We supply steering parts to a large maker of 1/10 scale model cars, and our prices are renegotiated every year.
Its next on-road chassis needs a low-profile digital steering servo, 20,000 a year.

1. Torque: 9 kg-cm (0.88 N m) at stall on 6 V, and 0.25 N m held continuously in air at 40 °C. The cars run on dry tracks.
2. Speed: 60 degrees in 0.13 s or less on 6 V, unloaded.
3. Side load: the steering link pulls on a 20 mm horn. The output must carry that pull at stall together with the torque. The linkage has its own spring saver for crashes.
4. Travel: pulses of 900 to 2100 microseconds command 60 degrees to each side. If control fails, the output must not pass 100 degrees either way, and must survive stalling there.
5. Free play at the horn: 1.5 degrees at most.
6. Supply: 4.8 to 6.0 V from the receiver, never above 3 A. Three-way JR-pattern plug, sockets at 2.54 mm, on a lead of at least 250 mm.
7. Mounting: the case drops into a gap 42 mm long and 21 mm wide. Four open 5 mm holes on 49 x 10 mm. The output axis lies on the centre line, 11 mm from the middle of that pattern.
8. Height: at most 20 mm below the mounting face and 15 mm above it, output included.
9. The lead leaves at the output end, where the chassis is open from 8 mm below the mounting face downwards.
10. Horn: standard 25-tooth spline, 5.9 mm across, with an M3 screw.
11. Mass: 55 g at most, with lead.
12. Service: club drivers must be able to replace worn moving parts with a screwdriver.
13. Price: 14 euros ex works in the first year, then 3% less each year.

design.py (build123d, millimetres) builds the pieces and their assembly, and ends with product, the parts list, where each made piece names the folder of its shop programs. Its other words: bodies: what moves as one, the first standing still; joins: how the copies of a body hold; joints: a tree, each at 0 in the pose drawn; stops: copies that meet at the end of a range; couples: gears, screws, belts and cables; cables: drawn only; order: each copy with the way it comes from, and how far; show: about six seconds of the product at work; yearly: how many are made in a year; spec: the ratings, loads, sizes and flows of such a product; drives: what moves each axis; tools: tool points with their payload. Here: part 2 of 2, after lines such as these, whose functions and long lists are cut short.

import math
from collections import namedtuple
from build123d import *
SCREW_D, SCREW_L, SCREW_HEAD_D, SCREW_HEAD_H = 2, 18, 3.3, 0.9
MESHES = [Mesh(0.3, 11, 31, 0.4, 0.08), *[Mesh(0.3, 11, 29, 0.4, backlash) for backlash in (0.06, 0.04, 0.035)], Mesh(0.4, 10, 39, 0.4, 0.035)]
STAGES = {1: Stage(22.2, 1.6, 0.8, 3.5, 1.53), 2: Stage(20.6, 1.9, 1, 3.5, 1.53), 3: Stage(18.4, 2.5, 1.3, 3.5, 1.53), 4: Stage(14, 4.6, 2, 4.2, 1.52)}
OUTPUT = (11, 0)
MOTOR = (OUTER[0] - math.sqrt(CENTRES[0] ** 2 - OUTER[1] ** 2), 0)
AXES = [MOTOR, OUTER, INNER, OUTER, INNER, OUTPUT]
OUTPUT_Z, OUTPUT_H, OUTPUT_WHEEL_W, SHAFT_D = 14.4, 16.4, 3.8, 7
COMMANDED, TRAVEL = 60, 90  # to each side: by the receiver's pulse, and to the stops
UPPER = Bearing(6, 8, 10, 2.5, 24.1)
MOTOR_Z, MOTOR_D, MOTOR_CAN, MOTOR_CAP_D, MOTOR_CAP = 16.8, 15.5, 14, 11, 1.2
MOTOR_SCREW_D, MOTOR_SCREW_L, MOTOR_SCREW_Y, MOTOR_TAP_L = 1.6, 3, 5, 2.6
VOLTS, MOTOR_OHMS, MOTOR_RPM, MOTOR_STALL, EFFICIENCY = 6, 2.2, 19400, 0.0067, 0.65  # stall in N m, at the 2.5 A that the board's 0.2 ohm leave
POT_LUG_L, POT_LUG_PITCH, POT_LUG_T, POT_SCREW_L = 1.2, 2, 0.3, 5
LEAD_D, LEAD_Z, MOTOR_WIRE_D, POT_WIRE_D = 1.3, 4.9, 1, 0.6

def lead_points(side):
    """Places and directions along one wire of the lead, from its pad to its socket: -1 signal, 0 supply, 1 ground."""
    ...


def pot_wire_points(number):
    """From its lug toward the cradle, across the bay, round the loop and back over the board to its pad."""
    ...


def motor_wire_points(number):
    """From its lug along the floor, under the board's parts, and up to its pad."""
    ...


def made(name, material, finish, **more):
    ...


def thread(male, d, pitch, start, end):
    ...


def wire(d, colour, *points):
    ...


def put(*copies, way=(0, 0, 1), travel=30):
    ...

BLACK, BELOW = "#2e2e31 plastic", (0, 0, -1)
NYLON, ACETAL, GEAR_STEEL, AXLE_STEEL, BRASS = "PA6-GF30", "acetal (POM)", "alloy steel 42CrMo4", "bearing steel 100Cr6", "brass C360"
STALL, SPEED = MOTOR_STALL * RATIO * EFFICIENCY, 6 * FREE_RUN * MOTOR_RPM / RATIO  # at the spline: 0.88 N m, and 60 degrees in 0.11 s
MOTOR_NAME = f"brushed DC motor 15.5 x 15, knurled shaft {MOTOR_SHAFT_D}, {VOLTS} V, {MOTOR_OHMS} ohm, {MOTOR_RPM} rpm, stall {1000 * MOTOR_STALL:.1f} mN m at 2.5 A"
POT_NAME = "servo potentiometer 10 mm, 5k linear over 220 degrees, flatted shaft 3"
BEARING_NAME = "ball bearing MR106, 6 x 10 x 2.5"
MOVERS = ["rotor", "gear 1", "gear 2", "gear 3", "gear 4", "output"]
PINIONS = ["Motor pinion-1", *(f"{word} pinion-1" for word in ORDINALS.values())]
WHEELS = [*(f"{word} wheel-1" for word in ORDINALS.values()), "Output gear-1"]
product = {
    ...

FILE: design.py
    "pieces": {
        **made("Top cover", NYLON, BLACK),
        **made("Middle case", "aluminium 6063-T6", "#ff9208 anodised aluminium"),
        **made("Bottom cover", NYLON, BLACK),
        **made("Gear deck", NYLON, BLACK),
        **made("Label", "PET", "#fba23c plastic"),
        **made("Output gear", GEAR_STEEL, "steel"),
        **made("Coupler", ACETAL, "white plastic", flexible=True),
        **made("Motor pinion", BRASS, "brass"),
        **made("First wheel", BRASS, "brass"),
        **made("Second wheel", BRASS, "brass"),
        **made("Third wheel", GEAR_STEEL, "steel"),
        **made("Fourth wheel", GEAR_STEEL, "steel"),
        **made("First pinion", GEAR_STEEL, "steel"),
        **made("Second pinion", GEAR_STEEL, "steel"),
        **made("Third pinion", GEAR_STEEL, "steel"),
        **made("Fourth pinion", GEAR_STEEL, "steel"),
        **made("Outer axle", AXLE_STEEL, "steel"),
        **made("Inner axle", AXLE_STEEL, "steel"),
        **made("Short bush", BRASS, "brass"),
        **made("Long bush", BRASS, "brass"),
        **made("Board", "FR4", "green"),
        **made("Foam pad", "foam", "black foam"),
        **made("Grommet", "rubber NBR", "black rubber"),
        "Motor": {"bought": MOTOR_NAME, "material": "steel", "finish": "zinc steel", "grams": 13,
                  "threads": [thread(False, MOTOR_SCREW_D, 0.35, [0, y, 0], [0, y, -MOTOR_TAP_L]) for y in (-MOTOR_SCREW_Y, MOTOR_SCREW_Y)]},
        "Motor rotor": {"bought": MOTOR_NAME, "material": "steel", "finish": "steel", "grams": 0.3},
        "Potentiometer": {"bought": POT_NAME, "material": "PBT", "finish": "black plastic", "grams": 0.9},
        "Potentiometer shaft": {"bought": POT_NAME, "material": "brass", "finish": "brass", "grams": 0.5},
        **{f"{place} bearing {ring}": {"bought": BEARING_NAME, "material": "steel", "finish": "steel", "grams": grams}
           for place in ("Upper", "Lower") for ring, grams in (("inner", 0.25), ("outer", 0.3))},
        "Case screw": {"bought": "thread-forming screw 2 x 18, thin pan head, cross recess", "material": "steel", "finish": "blackened steel", "grams": 0.4,
                       "threads": [thread(True, SCREW_D, -0.6, [0, 0, -SCREW_L / 2], [0, 0, -SCREW_L])]},
        "Motor screw": {"bought": "ISO7045 M1.6x3"},
        "Potentiometer screw": {"bought": f"TAPPING 1.6x{POT_SCREW_L}"},
        "Plug": {"bought": "JR servo plug for supply and signal, 3 sockets at 2.54, 6 V DC, 3 A", "material": "PA6", "finish": "black plastic", "grams": 0.6},
    },
    "bodies": {
        "case": ["Middle case-1"],
        "output": ["Output gear-1", "Coupler-1", "Upper bearing inner-1", "Lower bearing outer-1", "Potentiometer shaft-1"],
        **{MOVERS[k]: [PINIONS[k], WHEELS[k - 1]] for k in STAGES},
        "rotor": ["Motor rotor-1", "Motor pinion-1"],
    },
    "joins": [
        *[[PINIONS[k], WHEELS[k - 1], "press"] for k in STAGES],
        ["Motor rotor-1", "Motor pinion-1", "press"],
        ["Coupler-1", "Output gear-1", "press"],
        ["Coupler-1", "Potentiometer shaft-1", "clamp"],
        ["Lower bearing outer-1", "Output gear-1", "press"],
        ["Upper bearing outer-1", "Top cover-1", "press"],
        ["Short bush-1", "Gear deck-1", "press"],
        ["Long bush-1", "Gear deck-1", "press"],
        *[[f"Motor screw-{k}", "Motor-1", "glue"] for k in (1, 2)],  # weak thread locker, which a screwdriver loosens
        ["Label-1", "Top cover-1", "glue"],
        ["Foam pad-1", "Bottom cover-1", "glue"],
    ],
    "joints": [
        {"name": "output", "type": "hinge", "on": "case", "moves": "output", "at": [*OUTPUT, UPPER.z], "axis": [0, 0, 1], "range": [-TRAVEL, TRAVEL]},
        *[{"name": MOVERS[k], "type": "hinge", "on": "case", "moves": MOVERS[k], "at": [*AXES[k], STAGES[k].z], "axis": [0, 0, 1]} for k in STAGES],
        {"name": "rotor", "type": "hinge", "on": "case", "moves": "rotor", "at": [*MOTOR, MOTOR_Z], "axis": [0, 0, 1]},
    ],
    "stops": [{"joint": "output", "at": end, "between": ["Output gear-1", "Gear deck-1"]} for end in (-TRAVEL, TRAVEL)],
    "couples": [{"follows": MOVERS[k], "drive": MOVERS[k + 1], "ratio": -MESHES[k].wheel / MESHES[k].pinion, "between": [PINIONS[k], WHEELS[k]]} for k in range(4, -1, -1)],
    "drives": [{"joint": "output", "by": ["Motor-1", "Motor rotor-1"], "rated": round(STALL / 3, 2), "peak": round(STALL, 2), "speed": round(SPEED), "brake": False}],
    # One rail: 4.8 to 6 V from the receiver, 2.5 A at stall, by the 22 AWG lead to J1; U2 makes 3.3 V, 5 mA, for controller and potentiometer.
    # Motor: H-bridge Q1 to Q4 (10 A), by two 26 AWG wires from M1. It drives, brakes or coasts, and each leg is interlocked.
    # Before every reversal the controller brakes until the output is at rest, which keeps the supply below 3 A.
    # After 2 s of stall the controller cuts back to the rated 0.9 A. The resettable fuse F1 in the motor's line holds 1.5 A, and backs it up.
    # Potentiometer: analogue input of U1, by three wires from RV1. The pulse reaches U1 by the orange wire. There is no holding brake or stop circuit.
    "cables": [
        *[wire(LEAD_D, colour, *lead_points(side)) for side, colour in ((-1, "#ffa200"), (0, "#c8402c"), (1, "#5a3420"))],
        *[wire(MOTOR_WIRE_D, colour, *motor_wire_points(k)) for k, colour in enumerate(("red", "black"))],
        *[wire(POT_WIRE_D, colour, *pot_wire_points(k)) for k, colour in enumerate(("black", "white", "red"))],
    ],
    "order": [
        put("Middle case-1"),
        {"group": "deck", "steps": [
            put("Gear deck-1"),
            put("Short bush-1", "Long bush-1"),
            put("Potentiometer-1", "Potentiometer shaft-1", way=BELOW),
            put("Potentiometer screw-1", "Potentiometer screw-2", way=BELOW)]},
        put("@deck"),
        {"group": "motor", "steps": [put("Motor-1", "Motor rotor-1"), put("Motor pinion-1")]},
        put("@motor", way=BELOW),
        put("Motor screw-1", "Motor screw-2"),
        put("Outer axle-1", "Inner axle-1"),
        {"group": "output", "steps": [put("Output gear-1"), put("Coupler-1", way=BELOW), put("Lower bearing inner-1", "Lower bearing outer-1", way=BELOW)]},
        put("@output"),
        *[entry for k in (4, 3, 2, 1) for entry in ({"group": MOVERS[k], "steps": [put(PINIONS[k]), put(WHEELS[k - 1])]}, put("@" + MOVERS[k]))],
        {"group": "cover", "steps": [put("Top cover-1"), put("Upper bearing inner-1", "Upper bearing outer-1", way=BELOW)]},
        put("@cover"),
        # The potentiometer comes with its wires on, which are soldered to the board beside the case and fold as it goes in.
        # The motor's wires are then soldered to its underside. Board, grommet and plug are one loom with the lead
        put("Board-1", way=BELOW),
        put("Grommet-1", way=BELOW),
        {"group": "base", "steps": [put("Bottom cover-1"), put("Foam pad-1")]},
        put("@base", way=BELOW),
        put("Case screw-1", "Case screw-2", "Case screw-3", "Case screw-4", way=BELOW),
        put("Label-1"),
        put("Plug-1"),
    ],
    "show": [{"move": {"output": share * COMMANDED}, "seconds": seconds} for share, seconds in ((1, 1), (-1, 1.5), (0.5, 1), (-0.5, 1), (1, 1), (0, 0.8))],
    "tools": [{"on": "Output gear-1", "at": [*OUTPUT, OUTPUT_Z + OUTPUT_H], "payload_kg": 4.5}],
    "spec": {
        "grams": 48,  # with its lead, about 4 g
        "volts": VOLTS,
        "loads": [{"joint": "output", "newton_metres": 0.88},
                  {"on": "Output gear-1", "newtons": 44, "way": [0, 1, 0], "at": [*OUTPUT, OUTPUT_Z + OUTPUT_H - 1]}],
    },
}
